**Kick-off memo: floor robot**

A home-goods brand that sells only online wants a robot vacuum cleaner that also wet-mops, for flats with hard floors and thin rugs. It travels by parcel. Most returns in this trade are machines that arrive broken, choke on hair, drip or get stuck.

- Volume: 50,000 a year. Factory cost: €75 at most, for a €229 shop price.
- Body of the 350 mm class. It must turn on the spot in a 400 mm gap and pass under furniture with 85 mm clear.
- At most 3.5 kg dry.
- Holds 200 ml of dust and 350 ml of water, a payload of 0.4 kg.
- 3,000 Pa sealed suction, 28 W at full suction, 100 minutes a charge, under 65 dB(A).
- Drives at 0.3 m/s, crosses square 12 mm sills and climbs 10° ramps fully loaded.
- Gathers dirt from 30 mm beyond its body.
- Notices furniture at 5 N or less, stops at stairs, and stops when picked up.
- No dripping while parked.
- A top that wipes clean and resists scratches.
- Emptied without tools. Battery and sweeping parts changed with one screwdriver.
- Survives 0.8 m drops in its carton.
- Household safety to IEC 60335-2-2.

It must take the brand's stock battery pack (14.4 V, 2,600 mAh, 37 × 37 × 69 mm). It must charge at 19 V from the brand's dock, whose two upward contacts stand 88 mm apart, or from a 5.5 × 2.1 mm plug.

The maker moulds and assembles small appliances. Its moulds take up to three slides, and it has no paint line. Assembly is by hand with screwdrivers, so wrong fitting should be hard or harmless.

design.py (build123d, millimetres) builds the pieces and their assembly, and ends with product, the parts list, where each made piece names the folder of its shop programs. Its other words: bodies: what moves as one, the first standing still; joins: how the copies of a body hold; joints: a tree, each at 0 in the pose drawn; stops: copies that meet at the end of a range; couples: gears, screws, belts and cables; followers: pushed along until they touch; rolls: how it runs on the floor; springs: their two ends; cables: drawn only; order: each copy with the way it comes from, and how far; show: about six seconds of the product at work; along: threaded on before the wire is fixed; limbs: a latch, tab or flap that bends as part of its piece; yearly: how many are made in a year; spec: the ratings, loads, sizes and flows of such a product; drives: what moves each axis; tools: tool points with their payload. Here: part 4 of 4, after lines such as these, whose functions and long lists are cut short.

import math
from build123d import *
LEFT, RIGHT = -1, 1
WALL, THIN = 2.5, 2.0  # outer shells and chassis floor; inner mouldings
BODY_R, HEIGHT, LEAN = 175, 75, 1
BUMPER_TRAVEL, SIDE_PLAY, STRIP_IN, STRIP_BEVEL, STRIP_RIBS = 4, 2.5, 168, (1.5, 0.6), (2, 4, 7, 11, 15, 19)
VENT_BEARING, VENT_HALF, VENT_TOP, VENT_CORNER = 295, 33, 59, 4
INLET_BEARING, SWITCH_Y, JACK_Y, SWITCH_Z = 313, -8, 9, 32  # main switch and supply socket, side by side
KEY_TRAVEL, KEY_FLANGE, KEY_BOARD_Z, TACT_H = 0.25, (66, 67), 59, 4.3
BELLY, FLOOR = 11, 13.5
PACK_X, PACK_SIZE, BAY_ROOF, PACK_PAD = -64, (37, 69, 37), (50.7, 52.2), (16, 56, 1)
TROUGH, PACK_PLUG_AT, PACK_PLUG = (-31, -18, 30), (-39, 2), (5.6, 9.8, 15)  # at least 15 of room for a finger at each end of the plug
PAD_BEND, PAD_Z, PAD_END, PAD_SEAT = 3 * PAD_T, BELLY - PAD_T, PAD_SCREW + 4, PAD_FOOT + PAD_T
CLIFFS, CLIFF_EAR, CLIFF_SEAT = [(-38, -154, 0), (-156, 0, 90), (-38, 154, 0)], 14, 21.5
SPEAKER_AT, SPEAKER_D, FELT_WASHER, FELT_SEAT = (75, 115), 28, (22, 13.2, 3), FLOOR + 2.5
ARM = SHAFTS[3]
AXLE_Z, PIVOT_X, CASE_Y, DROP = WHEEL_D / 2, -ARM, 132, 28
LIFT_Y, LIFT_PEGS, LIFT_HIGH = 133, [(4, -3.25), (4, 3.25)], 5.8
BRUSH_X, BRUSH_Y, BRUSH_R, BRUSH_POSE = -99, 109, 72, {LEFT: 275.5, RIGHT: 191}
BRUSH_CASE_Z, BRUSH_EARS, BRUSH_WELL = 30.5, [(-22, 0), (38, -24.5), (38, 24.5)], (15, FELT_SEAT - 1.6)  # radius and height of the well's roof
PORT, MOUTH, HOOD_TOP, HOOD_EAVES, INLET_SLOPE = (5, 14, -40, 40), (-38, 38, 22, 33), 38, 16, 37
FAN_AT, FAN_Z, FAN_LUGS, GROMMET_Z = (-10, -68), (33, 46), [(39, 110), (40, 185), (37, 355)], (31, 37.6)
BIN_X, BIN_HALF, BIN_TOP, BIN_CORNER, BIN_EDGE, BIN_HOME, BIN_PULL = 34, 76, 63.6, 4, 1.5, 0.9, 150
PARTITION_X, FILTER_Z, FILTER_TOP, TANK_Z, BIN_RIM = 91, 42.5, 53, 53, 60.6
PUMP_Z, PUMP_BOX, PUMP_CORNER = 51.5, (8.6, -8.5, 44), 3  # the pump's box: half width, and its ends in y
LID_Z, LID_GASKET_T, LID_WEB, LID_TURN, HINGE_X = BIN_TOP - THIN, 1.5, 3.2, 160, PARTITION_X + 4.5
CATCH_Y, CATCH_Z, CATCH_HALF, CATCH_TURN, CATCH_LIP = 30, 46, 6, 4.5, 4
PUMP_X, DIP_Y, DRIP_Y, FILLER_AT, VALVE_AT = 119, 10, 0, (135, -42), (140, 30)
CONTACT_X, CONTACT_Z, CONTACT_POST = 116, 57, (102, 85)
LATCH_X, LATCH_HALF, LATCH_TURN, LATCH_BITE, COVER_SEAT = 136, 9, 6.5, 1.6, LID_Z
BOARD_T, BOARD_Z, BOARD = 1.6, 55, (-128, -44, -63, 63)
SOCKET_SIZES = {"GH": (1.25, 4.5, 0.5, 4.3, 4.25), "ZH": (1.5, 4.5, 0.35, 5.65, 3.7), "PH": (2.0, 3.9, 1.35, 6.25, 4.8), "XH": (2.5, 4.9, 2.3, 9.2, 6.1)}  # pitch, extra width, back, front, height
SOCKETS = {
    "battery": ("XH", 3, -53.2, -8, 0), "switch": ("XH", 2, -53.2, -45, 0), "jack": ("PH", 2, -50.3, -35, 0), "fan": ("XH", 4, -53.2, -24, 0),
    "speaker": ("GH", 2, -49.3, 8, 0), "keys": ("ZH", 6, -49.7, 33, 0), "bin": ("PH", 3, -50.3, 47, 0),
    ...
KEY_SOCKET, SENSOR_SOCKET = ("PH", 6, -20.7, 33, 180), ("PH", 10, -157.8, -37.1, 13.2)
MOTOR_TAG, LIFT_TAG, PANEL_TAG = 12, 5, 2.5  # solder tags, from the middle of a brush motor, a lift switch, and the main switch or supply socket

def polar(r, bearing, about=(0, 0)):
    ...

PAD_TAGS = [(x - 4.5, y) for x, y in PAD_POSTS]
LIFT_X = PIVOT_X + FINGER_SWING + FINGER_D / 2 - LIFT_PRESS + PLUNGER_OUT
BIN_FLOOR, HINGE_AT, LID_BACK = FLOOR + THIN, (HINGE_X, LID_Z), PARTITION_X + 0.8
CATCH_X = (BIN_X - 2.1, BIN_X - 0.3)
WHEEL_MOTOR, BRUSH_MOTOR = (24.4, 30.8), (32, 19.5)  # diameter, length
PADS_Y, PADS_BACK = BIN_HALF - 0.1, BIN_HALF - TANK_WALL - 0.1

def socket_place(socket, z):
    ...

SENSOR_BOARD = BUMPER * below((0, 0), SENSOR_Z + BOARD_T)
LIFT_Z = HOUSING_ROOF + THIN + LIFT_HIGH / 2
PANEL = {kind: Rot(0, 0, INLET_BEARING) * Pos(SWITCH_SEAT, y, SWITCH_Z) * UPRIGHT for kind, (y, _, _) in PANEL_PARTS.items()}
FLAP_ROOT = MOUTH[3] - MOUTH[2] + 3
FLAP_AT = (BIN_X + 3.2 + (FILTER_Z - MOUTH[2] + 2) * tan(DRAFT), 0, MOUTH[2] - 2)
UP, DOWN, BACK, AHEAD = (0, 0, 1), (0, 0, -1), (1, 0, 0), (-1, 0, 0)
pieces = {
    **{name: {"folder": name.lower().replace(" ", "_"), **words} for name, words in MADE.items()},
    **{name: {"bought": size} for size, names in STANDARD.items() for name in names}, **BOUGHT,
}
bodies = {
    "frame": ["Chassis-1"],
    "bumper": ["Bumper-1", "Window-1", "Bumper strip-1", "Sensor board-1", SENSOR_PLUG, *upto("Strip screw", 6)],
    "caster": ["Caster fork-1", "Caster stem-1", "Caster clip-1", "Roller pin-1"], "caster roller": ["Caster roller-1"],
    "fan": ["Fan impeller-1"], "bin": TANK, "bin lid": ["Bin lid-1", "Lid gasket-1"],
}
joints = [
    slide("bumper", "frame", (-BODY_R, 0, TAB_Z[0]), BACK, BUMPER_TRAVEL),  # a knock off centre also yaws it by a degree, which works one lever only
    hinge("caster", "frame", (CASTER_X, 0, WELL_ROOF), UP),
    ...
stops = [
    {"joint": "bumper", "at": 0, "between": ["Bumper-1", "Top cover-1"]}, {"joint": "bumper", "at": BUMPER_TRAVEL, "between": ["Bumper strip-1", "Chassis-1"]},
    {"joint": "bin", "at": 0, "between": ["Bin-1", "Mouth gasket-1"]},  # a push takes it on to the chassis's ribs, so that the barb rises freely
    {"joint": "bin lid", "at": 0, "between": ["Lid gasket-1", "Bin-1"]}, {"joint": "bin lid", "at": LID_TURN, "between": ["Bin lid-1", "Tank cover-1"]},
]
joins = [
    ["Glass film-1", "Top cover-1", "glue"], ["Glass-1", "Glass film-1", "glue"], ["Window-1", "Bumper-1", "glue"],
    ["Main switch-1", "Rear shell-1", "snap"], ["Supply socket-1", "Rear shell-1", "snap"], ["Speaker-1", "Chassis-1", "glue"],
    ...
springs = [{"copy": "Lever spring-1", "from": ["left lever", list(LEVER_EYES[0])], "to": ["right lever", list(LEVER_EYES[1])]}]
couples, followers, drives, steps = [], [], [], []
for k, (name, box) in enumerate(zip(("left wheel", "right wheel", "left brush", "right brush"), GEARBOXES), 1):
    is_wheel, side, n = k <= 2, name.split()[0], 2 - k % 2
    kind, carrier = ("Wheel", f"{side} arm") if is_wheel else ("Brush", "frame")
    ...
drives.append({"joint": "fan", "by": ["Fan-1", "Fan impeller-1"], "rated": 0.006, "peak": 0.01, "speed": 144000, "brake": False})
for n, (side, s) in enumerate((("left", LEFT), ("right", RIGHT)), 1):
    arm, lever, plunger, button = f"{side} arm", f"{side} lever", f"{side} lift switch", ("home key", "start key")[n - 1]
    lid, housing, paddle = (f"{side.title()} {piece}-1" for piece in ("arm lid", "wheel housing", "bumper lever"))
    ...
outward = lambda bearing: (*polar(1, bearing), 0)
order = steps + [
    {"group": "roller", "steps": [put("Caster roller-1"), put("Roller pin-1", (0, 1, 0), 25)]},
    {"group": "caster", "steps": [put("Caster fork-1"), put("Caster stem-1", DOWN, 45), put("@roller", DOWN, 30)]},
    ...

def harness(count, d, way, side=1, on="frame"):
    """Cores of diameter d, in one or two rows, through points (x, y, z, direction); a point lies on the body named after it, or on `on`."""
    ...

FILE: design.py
def plug(name):
    """Where a lead leaves its plug on the main board."""
    series, _, x, y, bearing = SOCKETS[name]
    return *polar(SOCKET_SIZES[series][3] + 2, bearing, (x, y)), BOARD_Z + BOARD_T + SOCKET_SIZES[series][4] / 2, outward(bearing)


def lead(name, d, *way, side=1, empty=0):
    """One core for each way of a socket of the main board, but for those left empty as a key; the left side's leads mirror the right's."""
    x, y, z, heading = plug(name)
    return harness(SOCKETS[name][1] - empty, d, [(x, side * y, z, (heading[0], side * heading[1], 0)), *way], side)


def parted(cores, ways, side=1):
    """The cores of a lead part at its end, and each runs on by its own way to its solder tag."""
    return [{**core, "through": core["through"] + harness(1, core["d"], way, side)[0]["through"]} for core, way in zip(cores, ways)]


OUT, IN = (0, 1, 0), (0, -1, 0)
# Rails. Pack: 14.4 V, 2 A running and 3 A peak, through the 3 A slow fuse and the main switch, which cuts every drive.
#   5 V 1 A from the step-down converter, which a diode each feeds from the main switch and from the 19 V input: pump, speaker, regulator. 3.3 V 0.5 A from the regulator: controller, gyroscope, Wi-Fi, encoders, sensors.
#   Charge: 19 V 1 A from the pads or the supply socket. A MAX1873T gives the pack 0.6 A up to 16.8 V by itself, also when it is flat; the controller can only stop it.
# Wheel motors (0.35 A, limited to 1 A): one DRV8870 bridge each, which also brakes; their Hall encoders and the lift switches go to the controller; "wheel" and "lift" leads.
# Brush motors (0.1 A, 0.4 A stalled) and pump (0.12 A): low-side transistors with flyback diodes, the brushes' with a shunt that tells a stall; "brush" and "bin" leads. Fan (1.1 A): its own driver, speed input and signal; "fan" lead.
# Cliff sensors, the bumper's infrared pairs and dock receivers, the light gates and the start and home keys: controller inputs; "cliff", "bumper" and "keys" leads.
# The bin's third pad is linked to its 5 V pad, and lifts a pulled-down input when the bin is in.
POWER, SIGNAL = 1.5, 1  # AWG 22 and AWG 26
PAD_TAG = (*PAD_TAGS[1], PAD_SEAT)
PAD_LEADS = [
    {**harness(1, SIGNAL, [(plug("pads")[0], plug("pads")[1] - 1, *plug("pads")[2:]), (-139, -47, 48, (0, -0.3, -1)), (PAD_TAG[0], -PAD_TAG[1], 26, DOWN), (PAD_TAG[0], -PAD_TAG[1], PAD_TAG[2], DOWN)])[0], "finish": "black plastic"},
    harness(1, SIGNAL, [(plug("pads")[0], plug("pads")[1] + 1, *plug("pads")[2:]), (-135, -38, 53, (0, 0.7, -1)), (-132, -22, 47.5, OUT), (-132, 30, 47.5, OUT), (*PAD_TAG[:2], 26, DOWN), (*PAD_TAG, DOWN)])[0],
]
SENSOR_LEAD = (*(SENSOR_BOARD * socket_place(SENSOR_SOCKET, 0) * Pos(8.25, 0, 2.4)).position, outward(180 - SENSOR_SOCKET[4]))
panel_tags = lambda kind: [[(*(PANEL[kind] * Pos(0, y, -14)).position, outward(INLET_BEARING))] for y in (PANEL_TAG, -PANEL_TAG)]
# A brush motor's outer and inner tag. Plus goes to the outer one on the right and to the inner one on the left, so that the brushes turn opposite ways
BRUSH_TAG_Z = BRUSH_CASE_Z + THIN + BRUSH_MOTOR[1] + 1
BRUSH_TAGS = [
    [(BRUSH_X, BRUSH_Y - ARM + MOTOR_TAG + 1, BRUSH_TAG_Z, IN)],
    [(-90.5, 64, BRUSH_TAG_Z, IN), (-90.5, 50, BRUSH_TAG_Z, IN), (BRUSH_X + 0.3, BRUSH_Y - ARM - MOTOR_TAG, BRUSH_TAG_Z, AHEAD)],
]
LIFT_TAGS = [[(LIFT_X + 8.5, LIFT_Y + y, LIFT_Z, AHEAD)] for y in (LIFT_TAG, 0)]  # common and normally open
cables = [
    *lead("battery", POWER, (-28, -14, 61, BACK), (-21, -7, 63, OUT), (-30, 1, 63, AHEAD), (*PACK_PLUG_AT, BAY_ROOF[1] + 2.5, DOWN)),
    # The pack's own lead is long enough to lay the pack beside its bay before it is unplugged
    *harness(3, POWER, [(PACK_X + PACK_SIZE[0] / 2, 14, 44, BACK), (-37.5, 21, 42, (0, 1, -0.8)), (-37.5, 25, 27, DOWN), (-37.5, 15, 17, IN), (-37.5, -7, 17, IN), (-37.5, -13.5, 23.5, UP),
                        (-38, -6, 30, (0, 1, 0.3)), (*PACK_PLUG_AT, BAY_ROOF[1] + 2.5 - PACK_PLUG[2], UP)]),
    *parted(lead("switch", POWER, (-35.5, -53, 59, IN), (-34.5, -84, 59, (0.2, -1, 0)), (-10, -101, 60.5, BACK), (30, -100, 62, BACK), (50, -97.9, 61, BACK), (72, -93, 62, BACK), (92, -100, 50, (0.3, -0.5, -1))), panel_tags("switch")),
    *parted(lead("jack", SIGNAL, (-31.5, -46, 61, IN), (-30.5, -82, 62, (0.2, -1, 0)), (-10, -96, 62, BACK), (30, -94, 62, BACK), (50, -91.3, 61, BACK), (76, -86, 62, BACK), (101, -92, 46, (0.3, -0.5, -1))), panel_tags("jack")),
    *lead("fan", SIGNAL, (-35, -25, 49, DOWN), (-34, -36, 25, (0.1, -1, -0.4)), (*polar(16, 135, FAN_AT), 21, (0.7, -0.7, 0))),
    *lead("speaker", SIGNAL, (-27, 9, 54, (1, 0.1, -1)), (-23, 16, 28, (0, 0.6, -1)), (-18, 50, 18, OUT), (-6, 74, 25, (0.7, 1, 0.2)), (30, 96, 25, BACK), (52, 99, 25, (1, 0.3, 0)),
          (SPEAKER_AT[0] - 4, SPEAKER_AT[1] - 4, FLOOR + 6, (0.7, 0.6, -0.5))),
    # A loop lets the top be lifted off before its lead is unplugged
    *lead("keys", 0.8, (-31, 32, 55.5, (1, -0.1, -0.4)), (-17, 29, 46, (0.6, 0, -1)), (-12, 33, 30, (0, 0.7, -1)), (-19, 44, 27, (-0.7, 0.6, 0.3)), (-27, 43, 42, (-0.3, 0, 1)), (-36, 39, 58, (-0.2, -0.6, 1)),
          (KEY_SOCKET[2] - 8.25, KEY_SOCKET[3], KEY_BOARD_Z + BOARD_T + 2.4, BACK)),
    *lead("bin", SIGNAL, (-26, 52, 53, (1, 0.5, -0.4)), (4, 88, 35, (1, 0.6, -0.3)), (30, 96, 31, BACK), (99, 97, 54, (1, 0, 0.4)), (CONTACT_X - 5, BIN_HALF + 6.5, CONTACT_Z + 1, IN)),
    *harness(2, SIGNAL, [(CONTACT_X + 2, PADS_BACK, CONTACT_Z, IN), (PUMP_X, 56, 58.5, IN), (PUMP_X, PUMP_BOX[2], BIN_RIM - 1.7, IN), (PUMP_X, DIP_Y + 28, 58, IN)], on="bin"),
    *harness(1, SIGNAL, [(CONTACT_X - 5.5, PADS_BACK, CONTACT_Z, IN), (CONTACT_X - 2.5, PADS_BACK - 4, CONTACT_Z, BACK), (CONTACT_X + 0.5, PADS_BACK, CONTACT_Z, OUT)], on="bin"),
    # The bumper's lead hangs in a loop of 100, which its 4 of travel hardly bend
    *lead("bumper", 0.8, (-140, 8, 50, (-0.3, 0.2, -1)), (-148, 18, 35, (-0.4, 0.7, -0.8)), (-151, 32, 22, OUT), (-144, 41, 30, (0.6, 0.1, 1)), (-141, 36, 42, (0, -0.3, 1)), (*SENSOR_LEAD, "bumper")),
    *lead("front cliff", SIGNAL, (-141, -12, 50, (-0.6, 0, -1)), (-154, -9, 36, (-0.4, 0.2, -1)), (CLIFFS[1][0], -6, CLIFF_SEAT + 3, DOWN)),
    *PAD_LEADS,
]
for side, s in (("left", LEFT), ("right", RIGHT)):
    cables += [
        *parted(lead(f"{side} brush", SIGNAL, (-106, 73, 56, (0.7, 0.3, -0.5)), side=s), BRUSH_TAGS[::s], s),
        *lead(f"{side} cliff", SIGNAL, (-92, 92, 54, (0.3, 1, -0.4)), (-80, 126, 38, (0.1, 1, -0.2)), (-78, 144, 35, (0.3, 1, 0)), (-65, 152, 34, BACK), (-52, 151.5, 33, BACK), (CLIFFS[2][0] - 2, CLIFFS[2][1], CLIFF_SEAT + 3, DOWN), side=s),
        *parted(lead(f"{side} lift", SIGNAL, (-80, 92, 59.5, (0.5, 1, 0)), (-46, 117, 58.5, (1, 0.5, 0)), (-31, 127, 59, OUT), side=s, empty=1), LIFT_TAGS[::s], s),
        *lead(f"{side} wheel", SIGNAL, (-66, 76, 50, (0.2, 0.3, -1)), (-56, 80, 35, (1, 0.3, -0.6)), (PIVOT_X + 8.8, CASE_Y - THIN - WHEEL_MOTOR[1] - 6, AXLE_Z, OUT, f"{side} arm"), side=s),
    ]


def at_work(start, end, **more):
    return {"move": {"left brush": -540 * end, "right brush": 540 * end, "fan": 1500 * end, **more}, "seconds": round(end - start, 1), "steady": True}


product = {
    "name": "Robot vacuum and mop, 350 mm",
    "yearly": 50000,
    "pieces": pieces, "bodies": bodies, "joins": joins, "joints": joints, "stops": stops, "couples": couples, "followers": followers,
    "springs": springs, "drives": drives, "cables": cables, "order": order,
    "limbs": [
        {"name": "latch", "of": "Tank cover-1", "box": [[LATCH_X, -LATCH_HALF - 0.5, 40], [180, LATCH_HALF + 0.5, 70]], "at": [LATCH_X, 0, (LID_Z + BIN_TOP) / 2], "axis": [0, 1, 0], "range": [0, LATCH_TURN]},
        {"name": "catch", "of": "Bin lid-1", "box": [[BIN_X - 7, CATCH_Y - CATCH_HALF - 1, 39], [BIN_X - 0.2, CATCH_Y + CATCH_HALF + 1, LID_Z]], "at": [sum(CATCH_X) / 2, CATCH_Y, LID_Z], "axis": [0, 1, 0], "range": [0, CATCH_TURN]},
        {"name": "flap", "of": "Bin flap-1", "box": [[-40, -1, -1], [40, FLAP_ROOT, 2]], "at": [FLAP_AT[0], 0, FLAP_AT[2] + FLAP_ROOT], "axis": [0, -1, 0], "range": [0, 70]},
    ],
    "rolls": {"along": list(AHEAD), "wheels": [["left wheel", "Tyre-1"], ["right wheel", "Tyre-2"], ["caster roller", "Caster roller-1"]]},
    "tools": [{"on": "Bin-1", "at": [110, 0, 32], "payload_kg": 0.4}],  # 350 ml of water and 200 ml of dust
    "show": [
        {"move": {"start key": KEY_TRAVEL}, "seconds": 0.3}, {"move": {"start key": 0}, "seconds": 0.2},
        at_work(0, 2, roll=400, flap=60), at_work(2, 2.3, bumper=BUMPER_TRAVEL), at_work(2.3, 2.8, bumper=0, roll=340), at_work(2.8, 4, roll=100, caster=180),
        {"move": {"flap": 0, "latch": LATCH_TURN}, "seconds": 0.3}, {"move": {"bin": BIN_PULL}, "seconds": 0.8}, {"move": {"catch": CATCH_TURN}, "seconds": 0.2}, {"move": {"bin lid": LID_TURN}, "seconds": 0.6},
    ],
    # The rated 28 W are drawn at full suction; the pack's 37 Wh last 100 minutes at the mean of 22 W
    "spec": {"grams": 3260, "size": [None, None, HEIGHT], "volts": 14.4, "watts": 28, "run_hours": 1.67, "flows": [
        {"of": "air", "bar": 0.03, "in": [(PORT[0] + PORT[1]) / 2, 0, FLOOR], "out": [*polar(BODY_R - 8, VENT_BEARING), 40], "open": {"flap": 60}, "bore": 5},
        {"of": "water", "bar": 0.1, "in": [PUMP_X, DIP_Y, BIN_FLOOR + 3], "out": [PUMP_X, DRIP_Y, BIN_FLOOR], "bore": 1.4},
    ]},
}
